**Driverless pallet stacker for public stores**

**Who and why**
- Regional health services run central stores that move wrapped goods on pallets day and night. They cannot staff the night runs.
- They buy by framework tender. Bids are scored on price and ten-year upkeep, so site staff must be able to change wheels with hand tools.

**Must work with**
- Plastic pallets 1,200 x 1,200 x 160 mm on three runners. The two entries are 280 wide and 128 high, either side of a 280 middle runner, with nothing across the floor.
- Stands up to 1,400 mm high, open below to 150 mm over a width of 800.

**Performance**
- Load: 1,400 kg, centred 600 mm from the fork face
- Full lift with full load: 16 s at most
- Travel: 1.5 m/s empty, 1.2 m/s loaded
- Ramps of 4 % up to 5 m long; floor steps and dips of 10 mm
- Six hours' work between charges, at 12 pallets an hour with 100 m runs each way; charging without a person

**Limits**
- Length with pallet 1,800 mm; truck width 900 mm
- Height in travel 2,400 mm (doors)
- Turns round inside a 2.7 m circle with a pallet on
- Truck mass 850 kg (goods lift)
- Dry indoor use, 5 to 40 °C

**Safety**
- ISO 3691-4, among people on foot
- With no power, staff can lower the load and tow the truck

**Business**
- 300 trucks a year
- Tender ceiling €35,000; build cost €18,000 at most

## Design

**Where the load stands**

The load is 13.7 kN, 600 mm ahead of the fork face. A counterbalanced truck of 850 kg would need its mass centre 1,400 x 600 / 850 = 988 mm behind the face. The length limit leaves 600 mm for the whole body, so that layout is out. Legs that straddle the pallet would make the truck wider than 1,200 mm, and I have 900.

The legs therefore go into the pallet entries, and the forks close over them. Each leg is 120 wide and reaches from 30 to 80 mm above the floor. The fork is a channel 180 wide, with its top at 95 when lowered, 33 below the pallet deck. The load centre falls 110 mm behind the load-wheel pivots, so the load stays inside the wheelbase.

Each leg carries about 6.8 kN at its wheels, 761 mm from the mast rail. A solid 120 x 50 section sees 6.8 x 761 / 50 = 103 MPa. From 641 mm in front of the rail the leg becomes a box that holds two rollers on a rocking frame. The frame tips 6.3° each way, which takes a step of 11 mm between rollers 104 apart.

**Getting under the door and up to the stand**

To set a pallet on a 1,400 mm stand, the forks must rise at least 1,400 + 128 - 95 = 1,433 mm. I take 1,600, which leaves room for droop. The moment about the lift chains is 13.7 kN x 650 mm, or about 9.25 kN·m with the carriage's own weight. With the carriage rollers 860 apart, that gives 5.4 kN a roller. A single-stage mast with this spacing would reach 140 + 860 + 1,433 + 24 = 2,457 mm even for the least lift. That is above the 2,400 mm door, so I take two stages.

One ram lifts the inner mast 800 mm, and two leaf chains double this to 1,600. The ram needs 2 x 13.7 for the load, 2 x 1.4 for the carriage and 1.3 for the inner mast: 31.5 kN. On a 55 mm bore that is 133 bar before friction, and the relief valve opens at 165. Two rams beside the rails would keep a driver's view clear, but there is no driver. One ram saves a hose, a burst valve and a set of seals, which helps the price.

The ram stands between ball seats, so the mast cannot bend it. Even a bare 45 mm rod over the full 2,661 mm between the seats buckles only at 59 kN, against 39 kN at the relief valve. Each chain carries under 8 kN and breaks at 44.5.

Both stages use the same rolled channel, 76 x 48 x 14, in S355. At full lift each outer rail takes about 4.8 kN·m on a section modulus of 38 cm³: 126 MPa. The carriage rollers run 51 mm inboard of the mast rollers, which twists the inner rails, so bars are welded along their backs. Each roller rocks on a crowned journal to lie flat on its track. I estimate 720 MPa of contact pressure, still to be tested.

At the fork root each fork takes 6.87 kN x 600 mm = 4.1 kN·m. The 8 mm channel alone would see about 240 MPa. Two 15 x 36 spars inside bring that to about 108.

**Everything else in 430 mm**

The drive wheel sits on the midline, with the battery on one side and the hydraulic pack on the other. Putting the battery in line instead would add at least its 194 mm side to a length of 1,633, which breaks the 1,800 limit. A 15 mm bulkhead joins rails, legs and drive shelf, and carries the power electronics.

The wheel steers 90° each way, so the truck turns about the midpoint between its load wheels. The bumper corner sweeps a radius of 1,184 mm.

- **Traction.** A full truck weighs 21.2 kN. With 2 % rolling resistance, a 4 % ramp asks 1.27 kN, or 146 N·m at the 230 mm wheel. Motor and 24:1 gearbox give 110 continuously and 300 at peak, enough for a 5 m ramp. The 10 N·m brake gives 240 N·m at the wheel, about 1 m/s² with a full load.
- **Steering.** Twisting the tyre on the spot takes about 6.8 kN x 0.7 x 20 mm = 95 N·m. The servo gives 1.27 x 215 x 0.88 = 240 through a slewing ring.
- **Castors.** Two sprung castors steady the body. Their rate is 30 N/mm each, so a 10 mm dip takes only 600 N off the drive wheel. Shims come out as the drive tyre wears.
- **Towing.** A freed brake cannot hold the truck on a ramp, so it is towed by a rigid bar, coupled at both ends before the brake is freed. The bar's fork is pinned to a 17 mm hole in the web on the pump side, behind the front cover, and has a joint that lets the bar swing sideways. On a 4 % ramp, at 1 m/s², a full truck pulls with 1.27 + 2.16 = 3.4 kN. The two strips of 9.5 x 12 ahead of the hole see 15 MPa. A dead servo leaves the drive wheel at its last angle, up to 90° off, so a 6 mm key fits the top of the servo's shaft. It needs 95 / (215 x 0.88) = 0.5 N·m, and 54 turns for 90°.

**Seeing and stopping**

Two safety scanners stand in the nose corners, with a safety edge around them. The navigation laser stands on a post. Its window begins at 2,084 mm, level with the highest screw on the mast when the forks travel 100 mm up. No scanner covers the floor ahead of the fork tips, so the truck is held to 0.3 m/s with the forks leading. Even so, it could crush someone against a stand, so before release it needs a safety-rated detector that stops it for a person ahead of the forks. Where one can see past a pallet has to be worked out, and it adds to the price. Fork height comes from a two-output draw-wire encoder, cross-checked by a switch.

**Made 300 a year**

Press dies for 300 covers a year would not fit the price. Covers are 2 mm sheet, laser cut, then folded or rolled, so each keeps one thickness and simple bends. Chassis plates are laser or flame cut, rails and bars are sawn, and pins are turned. The fork tips taper in two directions over a hollow, so they are investment cast. The slewing ring needs a true seat. The drive shelf is therefore machined loose and held by six screws, which avoids machining the whole chassis.

I buy the drive unit, servo, slewing ring, hydraulic pack, battery, wheels, chains, bearings and sensors.

**Leads that must move**

The leads to the steered drive lie in two slack coils carried by acetal combs. The carriage cable runs over a sheave beside one chain, and a sprung tube keeps it taut. The lift hose makes one bend of 100 mm radius. All hood leads end in one socket.

**Building and upkeep**

The rails are welded to the legs first, while both sides of the seam are open. After painting come the wheels, the shelf and drive unit, the pack and ram, then the carriage inside the inner mast, lowered into the outer rails. Most of the electronics, then guard, post, battery and covers follow. With the truck jacked up and the forks raised clear of the legs, a roller pair drops out of its leg once one pin is drawn. Only oil holds the forks up meanwhile, so two blocks of 80 x 80 x 5 steel tube, 200 long, come with each truck, as does the towing bar. They are first set upright between forks and legs, on the solid part of each leg. They keep the fork flanks 143 above the legs, and each carries half of the carriage's 1.4 kN.

**Check against the brief**

- Pallet: the fit is met. Forks clear the middle runner by 20 mm and the outer ones by 80; steering in reliably within that 20 is to be tested.
- Load of 1,400 kg at 600 mm: met by calculation in chains (8 kN of 44.5) and ram (133 bar of 165). Forks, rails and legs see at most 126 MPa, against a yield of at least 335, but that leaves out fatigue of their welds, which has to be worked out for ten years of lifts before release. The carriage, the roller tracks and raised stability are to be tested.
- Stand at 1,400: met. Pallet feet reach 1,695 - 128 = 1,567 mm, and the legs, 80 high and 620 across, pass the opening of 150 x 800.
- Lift time: 8.3 L/min moves the ram at 58 mm/s, so 13.8 s of the 16 allowed. Met by calculation.
- Speed: 3,000 rpm gives 1.5 m/s on a new tyre. Met by calculation, as is 1.2 loaded. Worn by the 10 mm that the shims make up, the tyre gives 1.37, a miss, so the motor must be cleared for 3,280 rpm.
- Ramp: within peak torque; motor heating to be tested.
- Steps and dips: the rollers take 11 mm and the castors rise 13. The wheel travel is enough. From rest, the two leading 80 mm rollers need about 2 x 3.4 kN x 0.88 = 6 kN to climb a 10 mm step under load, and the drive gives 300 / 115 = 2.6. A truck stopped against one must back off and run at it. Whether 0.3 m/s is enough with the forks leading has to be worked out; this and braking grip in a dip are to be tested.
- Six hours: about 37 Wh a pallet and 110 W of electronics make 0.55 kW, or some 8 h from 4.6 kWh. To be tested. Nose contacts charge it unattended.
- Length 1,633 of 1,800, width 782 of 900, travel height 2,136 of 2,400, turning circle 2.37 of 2.7 m: met.
- Mass: estimated at 760 kg of 850 (chassis 260, inner mast and carriage 275, cylinder 25, main bought units 135, the rest 65); to be weighed.
- Dry indoor use: fanless electronics and a vented cover suit it; heat at 40 °C is to be tested.
- ISO 3691-4: not met without the detector for people ahead of the forks; the rest is to be assessed and tested.
- No power: lowering is met, by a hand screw. Two screws free the brake, a key steers the drive wheel and the web takes the bar, so towing is met by calculation; it is to be tried.
- Wheel changes with hand tools: met for the load rollers, with the forks on their steel blocks; to be tried on the drive wheel and castors.
- Cost: not costed, so neither the €18,000 nor the €35,000 is shown. Bought units, detector and working hours must be priced before release, as must ten years' upkeep in tyres, chains and batteries. The single ram, the shared rail section, the folded covers and the loose shelf serve it.

The weak spots come from my own choices, and stay open. The slim mast is soft, so lift heights must be taught with the droop of the forks. I estimate that it bows 11 mm toward the ram, where I leave 16. Freeing the brake, steering by hand or changing the battery means taking the hood off. A towed truck must stop before a bend while its drive wheel is turned. A raised mast blocks part of the laser's view; how well the truck then finds its place at a stand is still to be worked out. The model still lacks the detector for people ahead of the forks, and the loose steel blocks and towing bar.

design.py (build123d, millimetres) builds the pieces and their assembly, and ends with product, the parts list, where each made piece names the folder of its shop programs. Its other words: bodies: what moves as one, the first standing still; joins: how the copies of a body hold; joints: a tree, each at 0 in the pose drawn; stops: copies that meet at the end of a range; couples: gears, screws, belts and cables; rolls: how it runs on the floor; springs: their two ends; cables: drawn only; order: each copy with the way it comes from, and how far; show: about six seconds of the product at work; along: threaded on before the wire is fixed; carries: the load of its use; yearly: how many are made in a year; spec: the ratings, loads, sizes and flows of such a product; drives: what moves each axis; tools: tool points with their payload; unit: two parts of one bought reducer or screw. Part 1 of 5:

FILE: design.py
"""Driverless fork-over pallet stacker, 1,400 kg, two-stage mast. Millimetres; the forks point to +X."""

import math
from functools import cache

from build123d import *


SIDES = (-1, 1)  # battery side, pump side
CLEARANCE = {3: 3.4, 4: 4.5, 5: 5.5, 6: 6.6, 8: 9, 10: 11, 12: 13.5, 16: 17}
PITCH = {3: 0.5, 4: 0.7, 5: 0.8, 6: 1, 8: 1.25, 10: 1.5, 12: 1.75, 16: 2, 20: 2.5}
CAP_HEAD = {3: 5.5, 4: 7, 5: 8.5, 6: 10, 8: 13, 10: 16, 12: 18, 16: 24}
CSK = 2.24  # head of an ISO 10642 screw, in diameters
LEAD_IN = 0.5
TIGHT = 0.015  # interference of bearing seats and hubs
FINE = 1.5  # pitch of the hydraulic threads
ROOT_FACE, V_ANGLE = 1, 30  # butt welds: ends are bevelled at 45 degrees down to this land, or each to 30 for a V; the weld metal is not drawn


def polar(r, angle, centre=(0, 0)):
    return (centre[0] + r * math.cos(math.radians(angle)), centre[1] + r * math.sin(math.radians(angle)))


def circle_of(count, pcd, first=0, centre=(0, 0)):
    return [polar(pcd / 2, first + 360 * k / count, centre) for k in range(count)]


def grid_of(dx, dy, centre=(0, 0)):
    return [(centre[0] + x, centre[1] + y) for x in sorted({-dx / 2, dx / 2}) for y in sorted({-dy / 2, dy / 2})]


def swing_to(point, height):
    """The angle that turns a point about the origin until it is so high."""
    return math.degrees(math.asin(height / math.hypot(*point)) - math.atan2(point[1], point[0]))


# Lift
STROKE = 800  # of the ram; the forks go twice as far
MAST_UP = 50
FORKS_UP = 2 * MAST_UP  # the heights of mast and carriage below are those when lowered

# Body outline
FLOOR_GAP, NOSE_X, HALF_W, DECK_Z = 30, -335, 365, 162
SKIRT_T, SKIRT_R = 6, 54
SCAN_WINDOW_X, SCAN_WINDOW_Y, SCAN_WINDOW_Z = -235, 228, 58
SCAN_Z, SCAN_SLOT_H, SCAN_SLOT_X = 80, 20, -80  # a slot lets each scanner look along the flank and the load to within 12 degrees
SCAN_GUARD_R, SCAN_GUARD_GAP = 43, 1  # the deck's corner reaches through the skirt and stands 3 outside its scanner; the safety edge stands 19 to 26 outside that
TAB_HALF, TAB_TOP, TAB_SLANT = 100, 205, 20
NOSE_CAMERA_Z, NOSE_CAMERA_WINDOW, NOSE_CAMERA_SCREWS = 183, (104, 22), 124
CHARGE_Z, CHARGE_WINDOW, CHARGE_SCREWS = 112, (80, 56), (98, 40)
BUMPER_T, BUMPER_H = 26, 26
BUMPER_WEB, BUMPER_FOOT, BUMPER_LIP, BUMPER_BARB = 4, (4, 22), 2, 0.6  # the rail is screwed on, and the unpierced edge clips in over the screws
BUMPER_Z = FLOOR_GAP + BUMPER_H / 2
BUMPER_SCREWS = [((NOSE_X, y, BUMPER_Z), (-1, 0, 0)) for y in (-200, 0, 200)] + [((x, s * HALF_W, BUMPER_Z), (0, s, 0)) for s in SIDES for x in (-210, -30)]
BUMPER_LEAD = (NOSE_X, -175, 45)
NOSE_TAPS = grid_of(NOSE_CAMERA_SCREWS, 0, (0, NOSE_CAMERA_Z)) + grid_of(*CHARGE_SCREWS, (0, CHARGE_Z))

# Covers and hood
COVER_T, COVER_TOP, SEAM, COVER_R, CORNER_R = 2, 555, 2, 6, 48
DOOR_HALF, DOOR_STEP, STEP_ANGLE = 228, 13, 30
CHEEK_X = NOSE_X + DOOR_STEP
STEP_Y = DOOR_HALF + DOOR_STEP / math.tan(math.radians(STEP_ANGLE))
COVER_SCREW_Z, HOOD_SCREW_Z, DOOR_SCREW_Y, CHEEK_SCREW_Y = (210, 510), 615, 211, 268
FRONT_HOLE, FLANK_HOLE = 5.5, 6.6  # a size over their M4 and M5 screws, so that the seams can be set
STILE_T, STILE_Y, STILE_TOP = 4, (198, 282), 640
SIDE_SENSOR_X, SIDE_SENSOR, SIDE_SENSOR_SCREWS = -184, (38, 17, 45), 22
HANDLE_Y, HANDLE_Z, HANDLE, HANDLE_ROOM = -297, 383, (20, 85, 7), 25  # the latch of the battery cover: its axis, its lever, and the room for fingers
LATCH_M, LATCH_BACK, LATCH_SQUARE, HOOK_T, LATCH_REACH, LATCH_PIN = 16, 7.5, 8, 3, 25, (6, 10)  # its hook drops over a pin behind the stile
VENT, VENT_AT, VENT_PITCH, VENT_COUNT = (110, 6), (-170, 440), 16, 6  # pump side only
HOOD_LOW, RAMP_X, RAMP_ANGLE = 668, (-270, -125), 26
HOOD_TOP = HOOD_LOW + (RAMP_X[1] - RAMP_X[0]) * math.tan(math.radians(RAMP_ANGLE))
STRIP_Z, STRIP_H, STRIP_T, STRIP_Y, STRIP_X, STRIP_LEAD_X, LEAD_HOLE = 580, 14, 4, 280, -176, -190, 8
PANEL_HOLE = 22.5  # IEC 60947-5-1 mounting hole
STOP_AT, KEY_AT, BEACON_AT, AERIAL_AT = [(-85, s * 322) for s in SIDES], (-96, -185), (-101, 0), (-96, 100)
PENDANT_AT = (-130, HALF_W, 650)  # for the service pendant
SOCKET_AT, SOCKET_BOX, SOCKET_SCREWS, SOCKET_TAP, SOCKET_M, SOCKET_SPIGOT = (-240, 605), (60, 50, 60), 40, 10, 32, 16  # all the hood's leads end in one socket, just over the pump cover
PANEL_UP, PANEL, PANEL_R, PANEL_T, PANEL_RIM, PANE_T = 59, (580, 138), 20, 12, 6, 3
PLINTH, PLINTH_T, PANEL_SCREWS = (540, 96), 15, (480, 60)
SCREEN, SCREEN_GLASS, SCREEN_R, SCREEN_LEAD_HOLE = (232, 64), (244, 76), 7, 30  # 8.8 inch bar display

RAIL_D, RAIL_W, RAIL_T, RAIL_GAP = 76, 48, 14, 3
OUTER_X, OUTER_Y, OUTER_TOP = -19, 347, 1950  # middle of the channel, back of its web
INNER_X, INNER_Y, INNER_TOP = -9, OUTER_Y - RAIL_W - RAIL_GAP, 1960
RAIL_FRONT, RAIL_BACK = OUTER_X - RAIL_D / 2, OUTER_X + RAIL_D / 2
TIE, TIE_H, TIE_Z = 40, 50, 1720
TOP_TIE_T, TOP_TIE_H, TOP_TIE_R, TOP_TIE_X = 8, 80, 18, -96
MAST_ROLLER_Z, CARRIAGE_ROLLER_Z = (140, 1040), (140, 1000)  # 5.4 kN a roller at rated load, or 620 MPa on the track, and 720 with the rail twisted
RAIL_BAR, RAIL_BAR_L, RAIL_BAR_GAP = (30, 25), 780, 35
TRACK_D, TRACK_W, TRACK_EDGE = 47, 25, 1  # NUTR20X track roller; its outer ring is guided by its own ribs and side washers
JOURNAL_CROWN, JOURNAL_PLAY = 250, 0.2  # each roller rocks by up to 0.6 degrees on a crowned journal, and so lies flat on its track
PIN_D, STUB_COLLAR_D, STUB_COLLAR, STUB_L = 20, 32, 3.5, 31.5
STUB_HOLE, STUB_SPIGOT = 24, 8  # the spigot is thicker than the journal; the plug weld fills the rest of its hole
PAD_D, PAD_T, PAD_M, PAD_STEM, PAD_OUT = 18, 3, 10, 20, 2  # screwed from behind, 2 in or 4 out, to 0.5 of side play at each web, then locked by a set screw
CLIP = {20: (19, 27), 25: (23.9, 33)}  # DIN 471: groove, outside
CLIP_T, CLIP_GROOVE = 1.2, 1.3
RAM_NOTCH = (36, 48)  # in sill and carriage beam, 16 behind the barrel: the ram stays straight while the laden mast bows
SILL_Z, SILL_T, SILL_NECK = 85, 20, (10, 16)  # lower tie of the inner mast; width and half length of its neck behind the ram
SILL_FRONT, SILL_REAR = [(17, 122), (0, 200)], (44, 150)  # (x, as far as y): it steps round draw-wire encoder, hose and heel ribs
INNER_FOOT = SILL_Z + SILL_T
HEAD_W, HEAD_H = 80, 50  # crosshead
HEAD_TAB, HEAD_TAB_T, HEAD_SCREW_Z = (44, 80), 15, (1900, 1940)
OVERRUN, CATCH_WASHER = 10, 2.5  # the ram ends its stroke so far before the carriage meets its catch
CATCH_Z = CARRIAGE_ROLLER_Z[1] + STROKE + OVERRUN + TRACK_D / 2 + CAP_HEAD[12] / 2
SENSOR_D, SENSOR_PITCH = 12, 1
LIMIT_Y, LIMIT_L, FLAG_Z = INNER_Y - RAIL_T / 2, 60, TIE_Z - STROKE + 5  # a switch in the tie sees a screw head on the inner rail
HEIGHT_AT, HEIGHT_L, SLOW_LIFT = (291, 635), 50, 300  # a switch in the bulkhead sees a cam on the inner rail until the forks have risen so far
CAM_W, CAM_T, CAM_L, CAM_SCREW_SPAN = 20, 6, SLOW_LIFT / 2 + 10, 120
CAM_Y, CAM_Z = INNER_Y - CAM_W / 2, HEIGHT_AT[1] - SLOW_LIFT / 2 + CAM_L / 2
GUARD_T, GUARD_Z, GUARD_SCREW_Y, GUARD_SCREW_Z = 4, (742, 1690), 338, (1220, 1650)  # screwed into the webs, clear of the roller tracks
GUARD_TAB, GUARD_TAB_T, GUARD_TAB_AT, GUARD_TAB_EDGE = (30, 70), 6, (180, 762), 10  # tabs on the bulkhead hold its foot, so that the rails have no holes where they work hardest
RAIL_TAP = 11
HINGE_X, HINGE_Z, HINGE_D, HINGE_L, HINGE_GAP = -7, (200, 460), 12, 60, (HALF_W - COVER_T - OUTER_Y) / 2  # between rail and battery cover

# Chains: LH0844 leaf chain to ISO 4347; each carries 7.7 kN and breaks at 44.5
CHAIN_Y, CHAIN_H, CHAIN_W, CHAIN_R, CHAIN_PITCH, CHAIN_PLATE = 190, 12, 20, 48, 12.7, 2.08
CHAIN_PIN, CHAIN_PIN_HOLE = 5.09, 5.2
SHEAVE_X, SHEAVE_Y, SHEAVE_D, SHEAVE_W, SHEAVE_PIN_D, SHEAVE_GAP = -28, 185, 108, 76, 25, 3
SHEAVE_Z = INNER_TOP - SHEAVE_D / 2 - 3  # so close under the crosshead that neither chain nor cable can leave its track
CHAIN_FRONT, CHAIN_REAR = SHEAVE_X - CHAIN_R, SHEAVE_X + CHAIN_R
LOOM_GLAND, LOOM_TAP = 12, 10  # M12x1.5 glands grip it at the tensioner and at the carriage
LOOM_Y, LOOM_D, LOOM_HOLE = 154, 6, 8  # the carriage's cable shares a sheave with the chain
TENSIONER_D, TENSIONER_BORE, TENSIONER_COLLAR, TENSIONER_HEAD, TENSIONER_RANGE = 12, 7, 15, (22, 14), (-15, 30)  # a sprung tube in the tie lets the cable follow the chain's stretch and wear
TENSIONER_CLIP = (10, 20, 1.2)  # DIN 6799: groove, outside, thickness
SPRING_WIRE, SPRING_D, SPRING_COILS, SPRING_FREE, SPRING_L = 1.4, 19, 18, 130, 75  # it pulls the cable with 16 to 34 N
SHEAVE_BEARING = (25, 62, 17)  # 6305
LUG_W, LUG_T = 50, 12
ANCHOR_M, ANCHOR_STUD, ANCHOR_D, ANCHOR_HEAD, ANCHOR_SLOT, ANCHOR_SLOT_DEEP, ANCHOR_PIN_Z = 16, 95, 25, 26, 4.4, 13, 20
ANCHOR_SLOTS = (-4.2, 4.2)  # each takes two plates of the inner link, so the pin has four shear planes
CHAIN_PIN_GRIP, E_CLIP = ANCHOR_D + 0.5, (4, 9, 0.7)  # DIN 6799: groove, outside, thickness
NUT_H, THIN_NUT_H, ANCHOR_SET = 14.8, 8, 16
KEEPER, KEEPER_Z = (4, 24), 7 - ANCHOR_STUD  # a spring pin behind each nut

# Cylinder. It stands between two ball seats, so the mast's sway doesn't bend it
RAM_X, BORE, BARREL_D, ROD_D = -15, 55, 70, 45
FOOT_REAR, FOOT_BAY, FOOT_POCKET = 18, -50, (32, 25)  # the bay lets the drive unit by
BALL_D, BALL_R, BALL_H, BALL_SEAT_H, BALL_CENTRE = 30, 22, 9.6, 6.2, 24.6  # DIN 6319 for M16: spherical washer on its conical seat
ROD_SCREW, ROD_HOLE, CUSHION_T, WASHER_T = 16, 18.5, 5, 3  # the screws only retain it, through loose holes and rubber washers
BASE_H, BASE_PLUG, BASE_TAP, PORT_Z, PORT_M, PORT_DEEP, PORT_FLAT, OIL_WAY = 62, 8, 22, 42, 16, 14, 32, 8  # ISO 9974 port M16x1.5
PISTON_H, PISTON_M, PISTON_STUD, PISTON_PILOT = 50, 20, 34, (24, 8)
SEAL_GROOVE, GUIDE_GROOVE, ROD_GUIDE_GROOVE = (45, 7, 15), (50, 28, 38), (50, 31, 46)  # diameter, from, to
STOP_TUBE_L, STOP_TUBE_BORE, HOOK_HOLE = 700, 48, (6, 5, 100)  # it stops the piston so far under the gland that the ram buckles only at 2.6 times the relief valve's force; holes for a hook spanner
# The barrel is in two lengths, the upper one being the stop tube, as the lathe takes 1,000
GLAND_M, GLAND_L, GLAND_PILOT, GLAND_FLANGE, SPANNER_HOLE, SPANNER_PCD = 60, 52, 28, 16, 4, 62
WIPER, WIPER_LIP = (53, 5), (50.5, 2)  # ISO 6195 type A housing: the groove, and the lip that holds the wiper in it
ROD_TAP, ROD_LEAD, VENT_D, VENT_Z = 40, (44, 2), 3, 57  # the gland breathes, so the honed bore has no hole
OIL_RECESS, BARREL_THREAD, PILOT_SEAT = (45, 2), 26, 56  # the recess lets the oil under the seated piston
SEAT_LEAD, BORE_LEAD = (30, 34), (54, 57)  # the two cones that lead the seal in begin and end so deep

# Legs and load wheels
LEG_Y, LEG_W, LEG_H, LEG_T, LEG_END, LEG_NOSE_T = 250, 120, 50, 10, 889, 6
LEG_TOP = FLOOR_GAP + LEG_H
LEG_JOINT, LEG_ROOT_R = 660, 10  # solid as far as the butt weld to the wheel box; the rail stands on its root
PIVOT_X, PIVOT_Z, WHEEL_WELL, WELL_MOUTH, WELL_R = 780, 50, (202, 101), (176, 101), 11  # the tandem goes in from below
LOAD_D, LOAD_W, TANDEM, LOAD_BEARING, LOAD_GAP = 80, 70, 104, (20, 47, 14), 2  # 6204
ROCKER_T, ROCKER_R, ROCK_NOSE, ROCK_NOSE_R = 8, 18, (92, 4), 6  # it rocks over steps of 11, until its noses meet the roof of the wheel box
BUSH_D, BUSH_FLANGE_D, BUSH_FLANGE = 25, 32, 5
ROCKER_Y = LOAD_W / 2 + LOAD_GAP
PIN_HEAD, PIN_TAIL = 3, 3.5
BASE_Z = LEG_TOP + BALL_H
BARREL_Z = BASE_Z + BASE_H
PISTON_Z = BARREL_Z + BASE_PLUG
STOP_TUBE_Z = PISTON_Z + PISTON_H + STROKE
GLAND_Z = STOP_TUBE_Z + STOP_TUBE_L
ROD_L = INNER_TOP - BALL_H - PISTON_Z - PISTON_H

# Carriage and forks
FACE_X, FACE_T, FACE_TOP, FACE_R, LEG_NOTCH, LEG_NOTCH_R = 70, 20, 520, 20, 66, 12
FACE_BACK = FACE_X - FACE_T
RIB_T, RIB_D, CHEEK_T, CHEEK_R, CHEEK_TAPER = 25, 26, 20, 36, 200
HEEL_Y, HEEL_T, HEEL_H, HEEL_RIB_TOP = (180, 320), 15, 60, 200  # a bar and a second rib frame each fork's root behind the plate
CHEEK_Y = INNER_Y - RAIL_W - RAIL_GAP
BEAM_Z, BEAM_T, BEAM_FRONT, BEAM_STEP, EYE_AT = 300, 20, -8, (130, 150), (2, -84)
FORK_L, FORK_W, FORK_H, FORK_T, FORK_R, FORK_TOP = 1200, 180, 65, 8, 18, 95
TIP_L, TIP_W, TIP_H, TIP_R, TIP_DROP, TIP_SENSOR_D, TIP_SENSOR_Z = 140, 96, 36, 14, 3, 18, -24
SPAR_L, SPAR_H, SPAR_T, SPAR_TAPER, SPAR_Z = 660, 36, 15, (160, 12), 50
PALLET_SENSOR_AT, JUNCTION_AT, JUNCTION_SCREWS = (-100, 114), (100, 200), 84

# Chassis
WALL_T, PORTAL_Y, SHOULDER = 15, 72, (295, 665)  # the shoulder slants across the rail, where its seam is ground out
WALL_X = RAIL_FRONT - WALL_T
WALL_TOP = HOOD_TOP - COVER_T
WEB_Y, WEB_T, WEB_FOOT, WEB_HOLE, DECK_T = 150, 12, 60, (-290, 230, 44), 12
INSIDE_X = NOSE_X + SKIRT_T
TOW_EYE = (-311, 186, CLEARANCE[16])  # in the webs; with the front cover off, the towing bar is pinned to the one on the pump side
SHELF_Z, SHELF_T = 335, 20
SHELF_TOP = SHELF_Z + SHELF_T
RING_SEAT_D, RING_SEAT = 204, 1  # the shelf is machined loose, and screwed down on two welded ledges
LEDGE_T, LEDGE_Y, LEDGE_RING_R, LEDGE_BAY_D, SHELF_BACK = 20, (114, 144), 130, 56, WALL_X - 2  # a ledge is cut away round the ring gear, and round the pinion or the leads
LEDGE_Z, LEDGE_BAY_AT = SHELF_Z - LEDGE_T, (-277, 110)
LEDGE_TAPS, SHELF_COUNTERBORE = [(x, 128) for x in (-316, -114, -89)], (18, 11)
SHELF_SCREWS = [(x, s * y) for s in SIDES for x, y in LEDGE_TAPS]
SHELF_WAY = (LEDGE_BAY_AT[0], -LEDGE_BAY_AT[1]), 40
SHELF_CLAMPS = [(-225, -130), (-145, 130)]  # tooling holes
DECK_NOTCH, ELBOW_AT, ELBOW_HOLE, ELBOW_DROP, HOSE_R, HOSE_Z = (20, 165, 195), (178, 345), 30, 30, 100, BASE_Z + PORT_Z  # EN 853 hose DN6 bends to 100
WIRE_BOX_AT, WIRE_BOX_SCREWS, WIRE_LEAD_AT = (-18, EYE_AT[1]), 76, (-110, 385)
CASTOR_AT, CASTOR_D, CASTOR_W, CASTOR_TRAIL, CASTOR_PLATE, CASTOR_SCREWS, CASTOR_PLATE_T = (-168, 250), 100, 40, 30, (135, 110), (105, 80), 8
CASTOR_PIVOT, CASTOR_TRAVEL = (-40, 45), (-4, 13)  # the wheel drops and rises so far, with 560 N on a level floor and 30 N more for each millimetre; in a dip of 11 the drive wheel keeps 3.9 kN
CASTOR_SPRING_X, CASTOR_SPRING_Z, CASTOR_SPRING_D = (-76, -26), 98, (16, 32)
SHIM_T, SHIMS = 2, 5  # one comes out for each 2 that the drive tyre wears; shorter screws go with fewer shims
CASTOR_TOP = DECK_Z - DECK_T - SHIMS * SHIM_T
CASTOR_WASHER = (10.5, 16, 1)  # a ribbed lock washer; the screw on it ends below the face of the deck
SCANNER_AT, SCANNER_TURN, SCANNER_SCREWS = (NOSE_X + SCAN_GUARD_R, HALF_W - SCAN_GUARD_R), 45, [polar(48, s * 35) for s in SIDES]
BATTERY_AT, BATTERY, BATTERY_DOWEL_X, BATTERY_DOWEL_Y, DOWEL_D = (-190, -249), (230, 194, 478), (-270, -100), -200, 10
BATTERY_TOP = DECK_Z + BATTERY[2]
ISOLATOR_AT, ISOLATOR_WELL, ISOLATOR_STEM, EYE_M = (-140, 480), (70, 70, 24), 30, 10  # the isolator is in the flank, behind the battery cover
CLAMP_T, CLAMP_W, CLAMP_LEG, CLAMP_SCREWS, CLAMP_HOLE, CLAMP_Y = 4, 70, 48, 40, 33, -250

# Drive and steering
STEER_X, WHEEL_D, WHEEL_W, WHEEL_PCD = -185, 230, 70, 76
AXLE_Z, LAY_Y, HELICAL, BEVEL, CASE_TOP = WHEEL_D / 2, 70, 4, 6, 288
RING_MODULE, RING_TEETH, PINION_TEETH, BACKLASH, SERVO_RATIO = 2, 123, 20, 0.15, 35
RING_H, RING_BORE, RING_PILOT, RING_RACE, RING_INNER_PCD, RING_OUTER_PCD = 35, 146, 152, 198, 178, 220
MOTOR_H, MOTOR_PCD, BRAKE_H, BRAKE_PCD, ENCODER_PCD = 202, 128, 40, 90, 52
BRAKE_Z = CASE_TOP + MOTOR_H
SERVO_ANGLE, SERVO_PILOT, SERVO_PCD = 130, 48, 74
SERVO_AT = polar(RING_MODULE * (RING_TEETH + PINION_TEETH) / 2, SERVO_ANGLE, (STEER_X, 0))
PINION_Z, PINION_W, PINION_BORE, KEY_W, KEYWAY = 292, 30, 14, 5, 9.3  # DIN 6885
STEER, STOP_ANGLE, STOP_SWING = 90, -45, 100  # the dog meets a screw head at 92.4 each way
ZERO_AT = polar(RING_OUTER_PCD / 2, STOP_ANGLE, (STEER_X, 0))
STEER_STOPS = [polar(RING_OUTER_PCD / 2, STOP_ANGLE + s * STOP_SWING, (STEER_X, 0)) for s in SIDES]
RING_BOLTS, SERVO_SCREWS = circle_of(6, RING_INNER_PCD, 30, (STEER_X, 0)), circle_of(4, SERVO_PCD, 0, SERVO_AT)

# The leads to the steered drive lie in two slack coils of two and a half turns, each a band of three. Two combs carry them; they are tied only on top of comb B.
# Steering changes their radius by a tenth, and none bends under 7.5 diameters
PHASE_COIL = {"d": 8, "r": 70, "z": 566, "pitch": 48, "start": 35, "carried to": 760, "end": 970, "end z": 432}  # z: the middle lead; angles are counter-clockwise from the forks
SIGNAL_COIL = {"d": 4, "r": 40, "z": 630, "pitch": 28, "start": 0, "carried to": 685, "end": 900, "end z": 545}
BAND_GAP, BAND_ROOM = 0.5, 1.5  # between the leads of a band; over and under it in a slot
COMB_Y, COMB_T, COMB_TOOTH, COMB_SCREW_Z, COMB_TAP = 25, 15, 7, (475, 535), 20
COMB_TIE_D, COMB_TIES = 5, [(62, 544), (30, 612)]
COMB_X = {"arch": 38, "window": 41, "bridge": 50, "tip": 54, "root": 78.5, "end": 84.5}  # from the steering axis
COMB_ARCH_Z, COMB_END_Z = {-1: (541, 560), 1: (541, 575)}, 582  # over the brake, and over the encoder or the last turn
COMB_SCREWS = [(s * (COMB_Y + COMB_T / 2), z) for s in SIDES for z in COMB_SCREW_Z]

# Post
POST_X, POST_Y, POST, POST_Z, POST_T, POST_END, POST_R = -130, 210, (40, 120), (610, 1838), 4, 20, 3
POST_SCREWS, POST_SCREW_X, POST_TAP, POST_BOLTS, POST_OUTLET_AT, POST_OUTLET = (14, 100), -136, 16, 100, (200, 1620), 14
SEAT_W, SEAT_H, SEAT_TAP = 130, 50, 22
SEAT_Z = (635, WALL_TOP - SEAT_H / 2)
PERCH_T, PERCH_W, PERCH_H, PERCH_X, PERCH_ACCESS = 6, 150, 190, (-200, POST_X + POST[0] / 2), 11  # holds the scan plane over the crosshead in travel
PERCH_WAY, PERCH_WAY_X, LASER_X, LASER_SCREWS = 20, -133, -160, (56, 70)
LIP_X, LIP_L, CAMERA_PITCH, CAMERA_OUT, TOP_CAMERA_SCREWS = -158, 50, 35, 30, 70  # a lip pitches the camera down

# Electrics: (y, z) of the middle, (across, up) between the screws
CONTROLLER_AT, CONTROLLER_SCREWS = (-60, 640), (134, 98)
WALL_UNITS = {"Steering drive": ((85, 650), 90), "Main contactor": ((-110, 440), 52), "Pump contactor": ((110, 440), 52),
              "Main fuse": ((-110, 540), 52), "Converter": ((110, 540), 56), "Sounder": ((322, 585), 56), "Steering fuse": ((-90, 716), 52), "Pump fuse": ((185, 480), 52)}
PACK_AT, PACK_SCREW_Z, PACK_SCREWS = (-145, 265), 386, 152
RACK_X, RACK_Y, RACK_W, RACK_T, RACK_TOP, RACK_TOE, RACK_FOOT_X, RACK_FEET = -275, -15, 154, 4, 655, -322, -304, 100
RACK_UNITS, RACK_SCREWS = {"Safety controller": 412, "Computer": 600}, 136
BOARD_Z, BOARD, BOARD_T, BOARD_SCREWS, BOARD_HOLE, STANDOFF_D, STANDOFF_L = 495, (130, 80), 1.6, (120, 70), 3.2, 4.2, 12
PLUG_ROW, BOARD_MIDDLE_SCREWS = 30, 45  # the board's headers stand in two rows
PLUGS = {"supply": (-45, PLUG_ROW), "lamps": (-20, PLUG_ROW), "CAN": (0, PLUG_ROW), "safety": (30, PLUG_ROW), "valve": (45, PLUG_ROW),
         "sounder": (-15, -PLUG_ROW), "pump side": (15, -PLUG_ROW), "battery side": (45, -PLUG_ROW)}

# Load
PALLET, PALLET_DECK, PALLET_GAP = (1200, 1200, 160), 32, 2

# Hole patterns that several pieces share
WALL_TAPS = {
    5: [p for at, span in WALL_UNITS.values() for p in grid_of(span, 0, at)],
    6: grid_of(*CONTROLLER_SCREWS, CONTROLLER_AT),
    8: grid_of(CLAMP_SCREWS, 0, (CLAMP_Y, BATTERY_TOP + CLAMP_HOLE)),
    10: grid_of(PACK_SCREWS, 0, (PACK_AT[1], PACK_SCREW_Z)),
}
WALL_HOLES = {12: [WIRE_LEAD_AT], CLEARANCE[6]: COMB_SCREWS}
EDGE_X, EDGE_TAP = WALL_X + WALL_T / 2, 12
EDGE_SCREWS = [(HALF_W - COVER_T, z) for z in (*COVER_SCREW_Z, HOOD_SCREW_Z)] + [(COVER_T - HALF_W, HOOD_SCREW_Z)]
RACK_FOOT_SCREWS = grid_of(0, RACK_FEET, (RACK_FOOT_X, RACK_Y))
RACK_TAPS = [p for z in RACK_UNITS.values() for p in grid_of(RACK_SCREWS, 0, (RACK_Y, z))]
BOARD_HOLES = grid_of(*BOARD_SCREWS) + grid_of(BOARD_MIDDLE_SCREWS, 0)
RACK_STANDOFFS = [(RACK_Y + u, BOARD_Z + v) for u, v in BOARD_HOLES]


def castor_screws(side):
    return grid_of(*CASTOR_SCREWS, (CASTOR_AT[0], side * CASTOR_AT[1]))


def scanner_screws(side):
    ears = [Vector(ear).rotate(Axis.Z, -SCANNER_TURN) + Vector(SCANNER_AT) for ear in SCANNER_SCREWS]
    return [(ear.X, side * ear.Y) for ear in ears]


def side_sensor_screws(side):
    return grid_of(SIDE_SENSOR_SCREWS, 0, (SIDE_SENSOR_X, side * (HALF_W - 12)))


BATTERY_DOWELS = [(x, BATTERY_DOWEL_Y) for x in BATTERY_DOWEL_X]


# ---------------------------------------------------------------- sketches and features

CUT = Mode.SUBTRACT


def outline(points, plane=Plane.XY):
    """A polygon; a third number rounds that corner."""
    area = sum(a[0] * b[1] - a[1] * b[0] for a, b in zip(points, points[1:] + points[:1]))
    points = points if area > 0 else points[::-1]
    with BuildSketch(plane) as sketch:
        Polygon(*[p[:2] for p in points], align=None)
        for x, y, r in [p for p in points if len(p) > 2 and p[2]]:
            fillet(sketch.vertices().sort_by_distance((x, y, 0))[0], r)
    return sketch.sketch


def pad(size, r=0, at=(0, 0), plane=Plane.XY):
    """A rectangle about a point, with round corners."""
    return outline([(at[0] + u * size[0] / 2, at[1] + v * size[1] / 2, r) for u, v in ((-1, -1), (1, -1), (1, 1), (-1, 1))], plane)


def both_sides(half):
    """A half outline and its mirror image about the first coordinate's zero."""
    return half + [(-p[0], *p[1:]) for p in half[::-1]]


def beside(path, gap):
    """The path that runs gap to the left of this one."""
    ways = [(Vector(b[:2]) - Vector(a[:2])).normalized() for a, b in zip(path, path[1:])]
    lefts = [Vector(-w.Y, w.X) for w in ways]
    shifts = [(a + b) * (gap / (1 + a.dot(b))) for a, b in zip(lefts[:1] + lefts, lefts + lefts[-1:])]
    return [(p[0] + s.X, p[1] + s.Y, *p[2:]) for p, s in zip(path, shifts)]


def folded(path, t, plane=Plane.XY):
    """The section of a folded sheet that lies left of the path; a third number is that bend's inner radius."""
    other, near, far = beside(path, t), [], []
    for k, (p, q) in enumerate(zip(path, other)):
        if len(p) > 2:
            a, b = path[k - 1], path[k + 1]
            left = (p[0] - a[0]) * (b[1] - p[1]) > (p[1] - a[1]) * (b[0] - p[0])
            p, q = (*p[:2], p[2] + t * left), (*q[:2], q[2] + t * (not left))
        near.append(p)
        far.append(q)
    return outline(near + far[::-1], plane)


def section(profile):
    """The half section of a turned piece, from (diameter, z) points."""
    return outline([(d / 2, *rest) for d, *rest in profile], Plane.XZ)


def gear(module, teeth, phase=0):
    """Involute teeth of 20 degrees; one is centred on the angle phase."""
    pitch, pressure = module * teeth / 2, math.radians(20)
    base, root, tip = pitch * math.cos(pressure), pitch - 1.25 * module, pitch + module
    involute = lambda a: math.tan(a) - a
    half = lambda r: math.degrees((math.pi * module / 2 - BACKLASH) / (2 * pitch) + involute(pressure) - involute(math.acos(min(base / r, 1))))
    start = max(base, root)
    edges, step = [], 360 / teeth
    for middle in [phase + k * step for k in range(teeth)]:
        for s in SIDES:
            edges.append(Edge.make_three_point_arc(*[polar(r, middle + s * half(r)) for r in (start, (start + tip) / 2, tip)]))
            if start > root:
                edges.append(Edge.make_line(polar(root, middle + s * half(start)), polar(start, middle + s * half(start))))
        edges.append(Edge.make_line(polar(tip, middle - half(tip)), polar(tip, middle + half(tip))))
        edges.append(Edge.make_line(polar(root, middle + half(start)), polar(root, middle + step - half(start))))
    return Face(Wire(edges))


def toward(point, way):
    """A place whose Z points that way."""
    return Plane(origin=point, z_dir=way).location


def block(xs, ys, zs, mode=Mode.ADD):
    with Locations((sum(xs) / 2, sum(ys) / 2, sum(zs) / 2)):
        Box(abs(xs[1] - xs[0]), abs(ys[1] - ys[0]), abs(zs[1] - zs[0]), mode=mode)


def boss(d, point, way, length, mode=Mode.ADD):
    with Locations(toward(point, way)):
        Cylinder(d / 2, length, align=(Align.CENTER, Align.CENTER, Align.MIN), mode=mode)


def posts(d, points, z0, z1, mode=Mode.ADD):
    with Locations(*[(x, y, (z0 + z1) / 2) for x, y in points]):
        Cylinder(d / 2, abs(z1 - z0), mode=mode)


def holes(d, points, z1, z0=0):
    posts(d, points, z0, z1, CUT)


def countersunk(m, point, way, depth):
    """A clearance hole for an ISO 10642 screw, drilled along way."""
    boss(CLEARANCE[m], point, way, depth, CUT)
    with Locations(toward(point, way)):
        Cone(CSK * m / 2, m / 2, (CSK - 1) * m / 2, align=(Align.CENTER, Align.CENTER, Align.MIN), mode=CUT)


def blind(m, point, way, depth, pitch=None):
    """A blind tapped hole, with the tap drill three pitches deeper."""
    pitch = pitch or PITCH[m]
    boss(m, point, way, depth, CUT)
    boss(m - pitch, point, way, depth + 3 * pitch, CUT)


X, Y, Z, MID = Vector(1, 0, 0), Vector(0, 1, 0), Vector(0, 0, 1), [(0, 0)]
RAMP = Plane(origin=(RAMP_X[0], 0, HOOD_LOW), x_dir=-Y, z_dir=Z.rotate(Axis.Y, -RAMP_ANGLE))
PANEL_PLANE = RAMP.shift_origin(RAMP.from_local_coords((0, PANEL_UP, 0)))


# ---------------------------------------------------------------- chassis

@cache
def make_bulkhead():
    low, high = HALF_W - SKIRT_T, HALF_W - COVER_T
    with BuildPart() as p:
        extrude(outline(both_sides([(PORTAL_Y, SHELF_Z, 10), (PORTAL_Y, FLOOR_GAP), (low, FLOOR_GAP), (low, DECK_Z), (high, DECK_Z),
                                    (high, SHOULDER[1]), (SHOULDER[0], WALL_TOP)])), WALL_T)
        for d, points in {**WALL_TAPS, **WALL_HOLES, ELBOW_HOLE: [ELBOW_AT]}.items():
            holes(d, points, WALL_T)
        holes(SENSOR_D, [HEIGHT_AT], WALL_T)
        for y, z in EDGE_SCREWS:
            blind(5, (y, z, WALL_T / 2), X * -math.copysign(1, y), EDGE_TAP)
    return p.part


@cache
def make_web():
    with BuildPart() as p:
        extrude(outline([(INSIDE_X, WEB_FOOT), (WALL_X, WEB_FOOT), (WALL_X, LEDGE_Z), (INSIDE_X, LEDGE_Z)]), WEB_T)
        holes(WEB_HOLE[2], [WEB_HOLE[:2]], WEB_T)
        holes(TOW_EYE[2], [TOW_EYE[:2]], WEB_T)
    return p.part


@cache
def make_shelf_ledge():
    inside, outside = LEDGE_Y
    with BuildPart() as p:
        extrude(outline([(INSIDE_X, inside), (WALL_X, inside), (WALL_X, outside), (INSIDE_X, outside)]), LEDGE_T / 2, both=True)
        for d, points in ((2 * LEDGE_RING_R, [(STEER_X, 0)]), (LEDGE_BAY_D, [LEDGE_BAY_AT]), (10, LEDGE_TAPS)):
            holes(d, points, LEDGE_T / 2, -LEDGE_T / 2)
    return p.part


@cache
def make_drive_shelf():
    with BuildPart() as p:
        extrude(outline([(INSIDE_X, -WEB_Y), (SHELF_BACK, -WEB_Y), (SHELF_BACK, WEB_Y + 6), (INSIDE_X, WEB_Y + 6)]), SHELF_T)
        for d, points in [(RING_PILOT, [(STEER_X, 0)]), (SERVO_PILOT, [SERVO_AT]), (CLEARANCE[10], RING_BOLTS + SHELF_SCREWS), (5, SERVO_SCREWS), (6, RACK_FOOT_SCREWS),
                          (10, STEER_STOPS), (SENSOR_D, [ZERO_AT]), (CLEARANCE[6], SHELF_CLAMPS), (SHELF_WAY[1], [SHELF_WAY[0]])]:
            holes(d, points, SHELF_T)
        holes(RING_SEAT_D, [(STEER_X, 0)], RING_SEAT)
        holes(SHELF_COUNTERBORE[0], SHELF_SCREWS, SHELF_T, SHELF_T - SHELF_COUNTERBORE[1])
    return p.part


def deck(side):
    edge, (deep, y0, y1) = HALF_W - SKIRT_T, DECK_NOTCH
    rear, inner = SCAN_WINDOW_X - SCAN_GUARD_GAP, SCAN_WINDOW_Y + SCAN_GUARD_GAP
    guard = [(rear, edge), (rear, HALF_W), (NOSE_X, HALF_W, SCAN_GUARD_R), (NOSE_X, inner), (INSIDE_X, inner)]
    corners = [(WALL_X, WEB_Y), (WALL_X, edge), *guard, (INSIDE_X, y1), (INSIDE_X + deep, y1, 6), (INSIDE_X + deep, y0, 6), (INSIDE_X, y0), (INSIDE_X, WEB_Y)]
    with BuildPart() as p:
        extrude(outline([(x, side * y, *r) for x, y, *r in corners]), DECK_T)
        holes(10, castor_screws(side), DECK_T)
        holes(5, scanner_screws(side), DECK_T)
        holes(CLEARANCE[4], side_sensor_screws(side), DECK_T)
        if side < 0:
            holes(DOWEL_D, BATTERY_DOWELS, DECK_T)
    return p.part


@cache
def make_battery_deck():
    return deck(-1)


@cache
def make_pump_deck():
    return deck(1)


SKIRT_PATH = [(0, HALF_W), (NOSE_X, HALF_W, SKIRT_R), (NOSE_X, -HALF_W, SKIRT_R), (0, -HALF_W)]
NOSE = Plane.YZ.offset(NOSE_X)


def nose_tab(gap):
    return outline(both_sides([(TAB_HALF + gap, DECK_Z), (TAB_HALF + gap - TAB_SLANT, TAB_TOP + gap, 10)]), NOSE)


@cache
def make_skirt():
    with BuildPart() as p:
        extrude(folded(SKIRT_PATH, SKIRT_T, Plane.XY.offset(FLOOR_GAP)), DECK_Z - FLOOR_GAP)
        extrude(nose_tab(0), SKIRT_T)
        for s in SIDES:
            block((NOSE_X, SCAN_WINDOW_X), (s * SCAN_WINDOW_Y, s * HALF_W), (SCAN_WINDOW_Z, DECK_Z), CUT)
            extrude(pad((2 * (SCAN_SLOT_X - SCAN_WINDOW_X), SCAN_SLOT_H), 3, (SCAN_WINDOW_X, SCAN_Z), Plane.XZ.offset(-s * HALF_W)), s * SKIRT_T, mode=CUT)
        extrude(pad(NOSE_CAMERA_WINDOW, 3, (0, NOSE_CAMERA_Z), NOSE), SKIRT_T, mode=CUT)
        extrude(pad(CHARGE_WINDOW, 3, (0, CHARGE_Z), NOSE), SKIRT_T, mode=CUT)
        for y, z in NOSE_TAPS:
            boss(4, (NOSE_X, y, z), X, SKIRT_T, CUT)
        boss(LEAD_HOLE, BUMPER_LEAD, X, SKIRT_T, CUT)
        for point, out in BUMPER_SCREWS:
            boss(5, point, -Vector(out), SKIRT_T, CUT)
    return p.part


LATCH_PIN_AT = (CHEEK_X + COVER_T, HANDLE_Y + LATCH_REACH, HANDLE_Z)


def stile(side):
    path = beside([(CHEEK_X, STILE_Y[1]), (CHEEK_X, STEP_Y, STILE_T), (NOSE_X, DOOR_HALF, STILE_T), (NOSE_X, STILE_Y[0])], COVER_T)
    with BuildPart() as p:
        extrude(folded(path, STILE_T, Plane.XY.offset(DECK_Z)), STILE_TOP - DECK_Z)
        if side < 0:
            mirror(about=Plane.XZ, mode=Mode.REPLACE)
            boss(LATCH_PIN[0], LATCH_PIN_AT, X, STILE_T, CUT)
        for point in stile_taps(side):
            boss(4, point, X, STILE_T, CUT)
    return p.part


def stile_taps(side):
    cheek = (*COVER_SCREW_Z, HOOD_SCREW_Z) if side > 0 else (HOOD_SCREW_Z,)
    return [(NOSE_X + COVER_T, side * DOOR_SCREW_Y, z) for z in COVER_SCREW_Z] + [(CHEEK_X + COVER_T, side * CHEEK_SCREW_Y, z) for z in cheek]


@cache
def make_battery_stile():
    return stile(-1)


@cache
def make_pump_stile():
    return stile(1)


@cache
def make_leg():
    half, root = LEG_W / 2, OUTER_Y - LEG_Y
    with BuildPart() as p:
        extrude(outline([(RAIL_FRONT, -half), (LEG_JOINT, -half), (LEG_JOINT, half), (RAIL_BACK, half, LEG_ROOT_R), (RAIL_BACK, root), (RAIL_FRONT, root)]), LEG_H / 2, both=True)
    return p.part


@cache
def make_wheel_box():
    end, roof = Plane.YZ.offset(LEG_JOINT), Plane.XY.offset(LEG_H / 2 - LEG_T)
    with BuildPart() as p:
        extrude(pad((LEG_W, LEG_H), LEG_T, plane=end), LEG_END - LEG_JOINT)
        chamfer(p.edges().group_by(Axis.X)[0], LEG_T - ROOT_FACE)
        extrude(pad((LEG_W - 2 * LEG_T, LEG_H - 2 * LEG_T), plane=end), LEG_END - LEG_JOINT, mode=CUT)
        extrude(pad(WHEEL_WELL, WELL_R, (PIVOT_X, 0), roof), -LEG_H, mode=CUT)
        extrude(pad(WELL_MOUTH, WELL_R, (PIVOT_X, 0), roof), LEG_T, mode=CUT)
        boss(PIN_D, (PIVOT_X, -LEG_W / 2, LEG_PIVOT), Y, LEG_W, CUT)
    return p.part


LEG_PIVOT = PIVOT_Z - FLOOR_GAP - LEG_H / 2


@cache
def make_leg_nose():
    with BuildPart() as p:
        extrude(pad((LEG_W - 6, LEG_H - 6), LEG_T - 3), LEG_NOSE_T)
    return p.part


FOOT_TAPS, FOOT_TAP = grid_of(0, WIRE_BOX_SCREWS, WIRE_BOX_AT), 12


@cache
def make_cylinder_foot():
    end = LEG_Y - LEG_W / 2
    half = [(PORTAL_Y - 20, FOOT_BAY), (PORTAL_Y, RAIL_FRONT), (end, RAIL_FRONT), (end, FOOT_REAR)]
    with BuildPart() as p:
        extrude(outline([(x, y) for y, x in both_sides(half)]), LEG_H)
        holes(ROD_HOLE, [(RAM_X, 0)], LEG_H)
        holes(FOOT_POCKET[0], [(RAM_X, 0)], FOOT_POCKET[1])
        for x, y in FOOT_TAPS:
            blind(5, (x, y, LEG_H), -Z, FOOT_TAP)
    return p.part


SEAT_D = WALL_X - POST_X - POST[0] / 2


@cache
def make_post_seat():
    with BuildPart() as p:
        extrude(pad((SEAT_W, SEAT_H)), SEAT_D)
        for x, y in grid_of(POST_BOLTS, 0):
            blind(8, (x, y, SEAT_D), -Z, SEAT_TAP)
    return p.part


# ---------------------------------------------------------------- mast

def rail(z0, z1):
    """A rolled channel along Z with the back of its web on Y = 0, open toward +Y."""
    out, inside = RAIL_D / 2, RAIL_D / 2 - RAIL_T
    extrude(outline(both_sides([(out, 0), (out, RAIL_W), (inside, RAIL_W), (inside, RAIL_T)]), Plane.XY.offset(z0)), z1 - z0)


def guard_taps(side):
    return [(side * RAIL_D / 2, OUTER_Y - GUARD_SCREW_Y, z) for z in GUARD_SCREW_Z]


def stub_holes(side):
    return [(side * (INNER_X - OUTER_X), 0, z) for z in MAST_ROLLER_Z]


FLAG_TAP = (RAIL_D / 2, INNER_Y - LIMIT_Y, FLAG_Z)
CAM_SCREWS = grid_of(0, CAM_SCREW_SPAN, (CAM_Y, CAM_Z))
CAM_TAPS = [(RAIL_D / 2, INNER_Y - y, z) for y, z in CAM_SCREWS]


RAIL_BEVEL = RAIL_T - ROOT_FACE


def outer_rail(side):
    """Web and flanges are bevelled from outside for the butt weld to the leg."""
    with BuildPart() as p:
        extrude(pad((RAIL_D, RAIL_W), at=(0, RAIL_W / 2), plane=Plane.XY.offset(LEG_TOP)), OUTER_TOP - LEG_TOP)
        chamfer(p.edges().group_by(Axis.Z)[0].sort_by(Axis.Y)[:3], RAIL_BEVEL)
        block((RAIL_T - RAIL_D / 2, RAIL_D / 2 - RAIL_T), (RAIL_T, RAIL_W), (LEG_TOP, OUTER_TOP), CUT)
        for point in guard_taps(side):
            blind(5, point, -side * X, RAIL_TAP)
    return p.part


@cache
def make_outer_rail_a():
    return outer_rail(-1)


@cache
def make_outer_rail_b():
    return outer_rail(1)


def inner_rail(side):
    with BuildPart() as p:
        rail(INNER_FOOT, INNER_TOP)
        for point in stub_holes(side):
            boss(STUB_HOLE, point, Y, RAIL_T, CUT)
        for z in HEAD_SCREW_Z:
            countersunk(10, (0, 0, z), Y, RAIL_T)
        boss(12, (0, 0, CATCH_Z), Y, RAIL_T, CUT)
        if side > 0:
            blind(6, FLAG_TAP, -X, RAIL_TAP + 1)
            for point in CAM_TAPS:
                blind(5, point, -X, RAIL_TAP)
    return p.part


@cache
def make_inner_rail_a():
    return inner_rail(-1)


@cache
def make_inner_rail_b():
    return inner_rail(1)


@cache
def make_rail_bar():
    with BuildPart() as p:
        extrude(pad(RAIL_BAR), RAIL_BAR_L)
    return p.part


@cache
def make_height_cam():
    with BuildPart() as p:
        extrude(pad((CAM_W, CAM_L)), CAM_T)
        for x, y in grid_of(0, CAM_SCREW_SPAN):
            countersunk(5, (x, y, CAM_T), -Z, CAM_T)
    return p.part


TIE_X = RAIL_FRONT - TIE / 2
TIE_HOLES = [(CHAIN_FRONT, s * CHAIN_Y) for s in SIDES]
LIMIT_TAP = (RAIL_FRONT - TIE, LIMIT_Y, TIE_H / 2)
TENSIONER_AT, TENSIONER_HOLE = (CHAIN_FRONT, LOOM_Y), TENSIONER_D + 0.5


@cache
def make_middle_tie():
    with BuildPart() as p:
        extrude(pad((TIE, 2 * OUTER_Y), at=(TIE_X, 0)), TIE_H)
        holes(CLEARANCE[ANCHOR_M], TIE_HOLES, TIE_H)
        holes(TENSIONER_HOLE, [TENSIONER_AT], TIE_H)
        boss(SENSOR_D, LIMIT_TAP, X, TIE, CUT)
    return p.part


TENSIONER_CLIP_Z = TIE_H - TENSIONER_RANGE[0]
TENSIONER_ENDS = (-SPRING_L - TENSIONER_HEAD[1], TENSIONER_CLIP_Z + 4)


@cache
def make_tensioner_tube():
    (low, top), head, shoulder, (groove, _, t), c = TENSIONER_ENDS, TENSIONER_HEAD[0], -TENSIONER_RANGE[1], TENSIONER_CLIP, LEAD_IN
    clip = [(TENSIONER_D, TENSIONER_CLIP_Z), (groove, TENSIONER_CLIP_Z), (groove, TENSIONER_CLIP_Z + CLIP_GROOVE), (TENSIONER_D, TENSIONER_CLIP_Z + CLIP_GROOVE)]
    with BuildPart() as p:
        revolve(section([(TENSIONER_BORE, low), (head, low), (head, -SPRING_L), (TENSIONER_COLLAR, -SPRING_L), (TENSIONER_COLLAR, shoulder), (TENSIONER_D, shoulder), *clip,
                         (TENSIONER_D, top - c), (TENSIONER_D - 2 * c, top), (TENSIONER_BORE, top)]), Axis.Z)
        blind(LOOM_GLAND, (0, 0, low), Z, LOOM_TAP - 1, FINE)
    return p.part


@cache
def make_tensioner_spring():
    return ring(SPRING_D - 2 * SPRING_WIRE, SPRING_D, SPRING_L)


@cache
def make_top_tie():
    y, rear = OUTER_Y + TOP_TIE_T, RAIL_BACK - TOP_TIE_T
    with BuildPart() as p:
        extrude(folded([(rear, y), (TOP_TIE_X, y, TOP_TIE_R), (TOP_TIE_X, -y, TOP_TIE_R), (rear, -y)], TOP_TIE_T), TOP_TIE_H)
    return p.part


@cache
def make_inner_sill():
    front, (notch, wide), ((x0, y0), (x1, y1)), (rear, step) = INNER_X - RAIL_D / 2, RAM_NOTCH, SILL_FRONT, SILL_REAR
    neck, flat = SILL_NECK
    half = [(flat, notch, 20), (wide, x0, 6), (y0, x0, 6), (y0, x1, 6), (y1, x1, 10), (y1, front, 5), (INNER_Y, front), (INNER_Y, RAIL_BACK), (step, RAIL_BACK, 6), (step, rear, 10),
            (wide + flat, rear), (wide, notch + neck)]
    with BuildPart() as p:
        extrude(outline([(x, y, *r) for y, x, *r in both_sides(half)]), SILL_T)
    return p.part


@cache
def make_crosshead():
    with BuildPart() as p:
        extrude(pad((HEAD_W, 2 * INNER_Y)), HEAD_H)
        holes(ROD_HOLE, MID, HEAD_H)
    return p.part


HEAD_TAB_TAPS = [(0, z - INNER_TOP) for z in HEAD_SCREW_Z]


@cache
def make_crosshead_tab():
    w, h = HEAD_TAB
    with BuildPart() as p:
        extrude(outline(both_sides([(w / 2, 0), (w / 2, -h, 8)])), HEAD_TAB_T)
        holes(10, HEAD_TAB_TAPS, HEAD_TAB_T)
    return p.part


@cache
def make_sheave_lug():
    with BuildPart() as p:
        extrude(outline(both_sides([(LUG_W / 2, INNER_TOP - SHEAVE_Z), (LUG_W / 2, -LUG_W / 2 - 3, 20)])), LUG_T)
        holes(SHEAVE_PIN_D, MID, LUG_T)
    return p.part


def turned(profile):
    with BuildPart() as p:
        revolve(section(profile), Axis.Z)
    return p.part


def pin_size(d):
    return d - 0.02


def clip_groove(d, z):
    return [(pin_size(d), z), (CLIP[d][0], z), (CLIP[d][0], z + CLIP_GROOVE), (pin_size(d), z + CLIP_GROOVE)]

STUB_CLIP_Z, STUB_SPIGOT_D = STUB_COLLAR + TRACK_W + JOURNAL_PLAY, STUB_HOLE - 0.1
JOURNAL_END_D = pin_size(PIN_D) - 2 * (JOURNAL_CROWN - math.sqrt(JOURNAL_CROWN ** 2 - ((STUB_CLIP_Z - STUB_COLLAR) / 2) ** 2))


@cache
def make_roller_stub():
    spigot, land, c = STUB_SPIGOT_D, pin_size(PIN_D), LEAD_IN
    root = [(0, -STUB_SPIGOT), (spigot - 2 * c, -STUB_SPIGOT), (spigot, c - STUB_SPIGOT), (spigot, 0), (STUB_COLLAR_D, 0), (STUB_COLLAR_D, STUB_COLLAR), (JOURNAL_END_D, STUB_COLLAR)]
    nose = [(JOURNAL_END_D, STUB_CLIP_Z), *clip_groove(PIN_D, STUB_CLIP_Z)[1:], (land, STUB_L - c), (land - 2 * c, STUB_L), (0, STUB_L)]
    with BuildPart() as p:
        with BuildSketch(Plane.XZ):
            with BuildLine():
                rest = Polyline([(d / 2, z) for d, z in nose + root])
                RadiusArc(rest @ 0, rest @ 1, JOURNAL_CROWN)
            make_face()
        revolve(axis=Axis.Z)
        holes(PAD_M, MID, STUB_L, -STUB_SPIGOT)
    return p.part


PAD_NECK, PAD_SLOT = (8, 3), (2, 2.5)  # thread relief: diameter, length; driver slot: width, depth


@cache
def make_thrust_pad():
    (neck, relief), (wide, deep) = PAD_NECK, PAD_SLOT
    with BuildPart() as p:
        revolve(section([(0, -PAD_STEM), (neck, -PAD_STEM), (PAD_M, 1 - PAD_STEM), (PAD_M, -relief), (neck, -relief), (neck, 0), (PAD_D, 0), (PAD_D, PAD_T - LEAD_IN),
                         (PAD_D - 2 * LEAD_IN, PAD_T), (0, PAD_T)]), Axis.Z)
        block((-PAD_M, PAD_M), (-wide / 2, wide / 2), (-PAD_STEM, deep - PAD_STEM), CUT)
    return p.part


CHAIN_TRACK = (CHAIN_Y - SHEAVE_Y - CHAIN_W / 2 - 1, CHAIN_Y - SHEAVE_Y + CHAIN_W / 2 + 1, 2 * CHAIN_R - CHAIN_H)  # from, to, diameter
LOOM_TRACK = (LOOM_Y - SHEAVE_Y - LOOM_HOLE / 2, LOOM_Y - SHEAVE_Y + LOOM_HOLE / 2, 2 * CHAIN_R - LOOM_D)
SHEAVE_SEAT, SHEAVE_WEB_D = SHEAVE_BEARING[1] - TIGHT, 55


@cache
def make_sheave():
    end, seat, wide, c = SHEAVE_W / 2, SHEAVE_SEAT, SHEAVE_BEARING[2], LEAD_IN
    tracks = [p for a, b, d in (LOOM_TRACK, CHAIN_TRACK) for p in ((SHEAVE_D, a), (d, a), (d, b), (SHEAVE_D, b))]
    bore = [(SHEAVE_D, end - c), (SHEAVE_D - 2 * c, end), (seat + 2 * c, end), (seat, end - c), (seat, end - wide), (SHEAVE_WEB_D, end - wide)]
    return turned(tracks + bore + [(d, -z) for d, z in bore[::-1]])


def headed_pin(d, grip):
    """The head lies under Z = 0; a circlip closes the grip."""
    shank, tip, head, c = pin_size(d), grip + PIN_TAIL, d + 6, LEAD_IN
    return turned([(0, -PIN_HEAD), (head - 2 * c, -PIN_HEAD), (head, c - PIN_HEAD), (head, 0), (shank, 0), *clip_groove(d, grip), (shank, tip - c), (shank - 2 * c, tip), (0, tip)])


PLAY, CLIP_SHIM = 0.6, 2  # end play of pins; through welded or rolled stock it is set by a DIN 988 shim of 0 to 4 under the circlip
LUG_IN = SHEAVE_W / 2 + SHEAVE_GAP + 0.75
SHEAVE_GRIP = 2 * (LUG_IN + LUG_T) + CLIP_SHIM + PLAY
TANDEM_W = 2 * (ROCKER_Y + ROCKER_T)
AXLE_GRIP = TANDEM_W + PLAY
PIVOT_GRIP = LEG_W + CLIP_SHIM + PLAY


@cache
def make_sheave_pin():
    return headed_pin(SHEAVE_PIN_D, SHEAVE_GRIP)


@cache
def make_roller_axle():
    return headed_pin(PIN_D, AXLE_GRIP)


@cache
def make_pivot_pin():
    return headed_pin(PIN_D, PIVOT_GRIP)


def ring(bore, d, length, z=0):
    with BuildPart() as p:
        posts(d, MID, z, z + length)
        holes(bore, MID, z + length, z)
    return p.part


SPACER_PLAY, ROLLER_SPACER_D, SHEAVE_SPACER_D = 0.4, 27, 32


@cache
def make_sheave_spacer():
    return ring(SHEAVE_PIN_D + SPACER_PLAY, SHEAVE_SPACER_D, SHEAVE_GAP)


@cache
def make_roller_spacer():
    return ring(PIN_D + SPACER_PLAY, ROLLER_SPACER_D, LOAD_GAP)


ANCHOR_NECK = (13, 5)  # thread relief: diameter, length


@cache
def make_chain_anchor():
    neck, relief = ANCHOR_NECK
    with BuildPart() as p:
        revolve(section([(0, -ANCHOR_STUD), (neck, -ANCHOR_STUD), (ANCHOR_M, 1.5 - ANCHOR_STUD), (ANCHOR_M, -relief), (neck, -relief), (neck, 0), (ANCHOR_D, 0),
                         (ANCHOR_D, ANCHOR_HEAD - 1), (ANCHOR_D - 2, ANCHOR_HEAD), (0, ANCHOR_HEAD)]), Axis.Z)
        for y in ANCHOR_SLOTS:
            block((-ANCHOR_D, ANCHOR_D), (y - ANCHOR_SLOT / 2, y + ANCHOR_SLOT / 2), (ANCHOR_HEAD - ANCHOR_SLOT_DEEP, ANCHOR_HEAD), CUT)
        boss(CHAIN_PIN_HOLE, (0, -ANCHOR_D, ANCHOR_PIN_Z), Y, 2 * ANCHOR_D, CUT)
        boss(KEEPER[0], (0, -ANCHOR_M, KEEPER_Z), Y, 2 * ANCHOR_M, CUT)
    return p.part


GUARD_TABS = [(s * GUARD_TAB_AT[0], GUARD_TAB_AT[1]) for s in SIDES]
GUARD_SCREWS = [(s * GUARD_SCREW_Y, z) for s in SIDES for z in GUARD_SCREW_Z] + GUARD_TABS


@cache
def make_guard_tab():
    with BuildPart() as p:
        extrude(pad(GUARD_TAB, 4, (0, GUARD_TAB_EDGE - GUARD_TAB[1] / 2)), GUARD_TAB_T)
        holes(5, MID, GUARD_TAB_T)
    return p.part


@cache
def make_mast_guard():
    with BuildPart() as p:
        extrude(pad((2 * OUTER_Y, GUARD_Z[1] - GUARD_Z[0]), 10, (0, sum(GUARD_Z) / 2)), GUARD_T)
        holes(CLEARANCE[6], GUARD_SCREWS, GUARD_T)
    return p.part


# ---------------------------------------------------------------- cylinder

PLUG_D, OIL_WAY_END = BORE - 0.3, PORT_Z - OIL_WAY / 2 - 1
V_ROOT_D = BORE + 2 * ROOT_FACE  # barrel and base make a V together; the plug backs its root
V_DEEP = (BARREL_D - V_ROOT_D) / 2 * math.tan(math.radians(V_ANGLE))


@cache
def make_cylinder_base():
    top, c = BASE_H + BASE_PLUG, LEAD_IN
    with BuildPart() as p:
        revolve(section([(0, 0), (BARREL_D - 2 * c, 0), (BARREL_D, c), (BARREL_D, BASE_H - V_DEEP), (V_ROOT_D, BASE_H), (PLUG_D, BASE_H), (PLUG_D, top - c),
                         (PLUG_D - 2 * c, top), (0, top)]), Axis.Z)
        block((-BARREL_D, BARREL_D), (PORT_FLAT, BARREL_D), (0, BASE_H), CUT)
        holes(OIL_RECESS[0], MID, top, top - OIL_RECESS[1])
        holes(OIL_WAY, MID, top, OIL_WAY_END)
        blind(PORT_M, (0, PORT_FLAT, PORT_Z), -Y, PORT_DEEP, FINE)
        boss(OIL_WAY, (0, 0, PORT_Z), Y, PORT_FLAT, CUT)
        blind(ROD_SCREW, (0, 0, 0), Z, BASE_TAP)
    return p.part
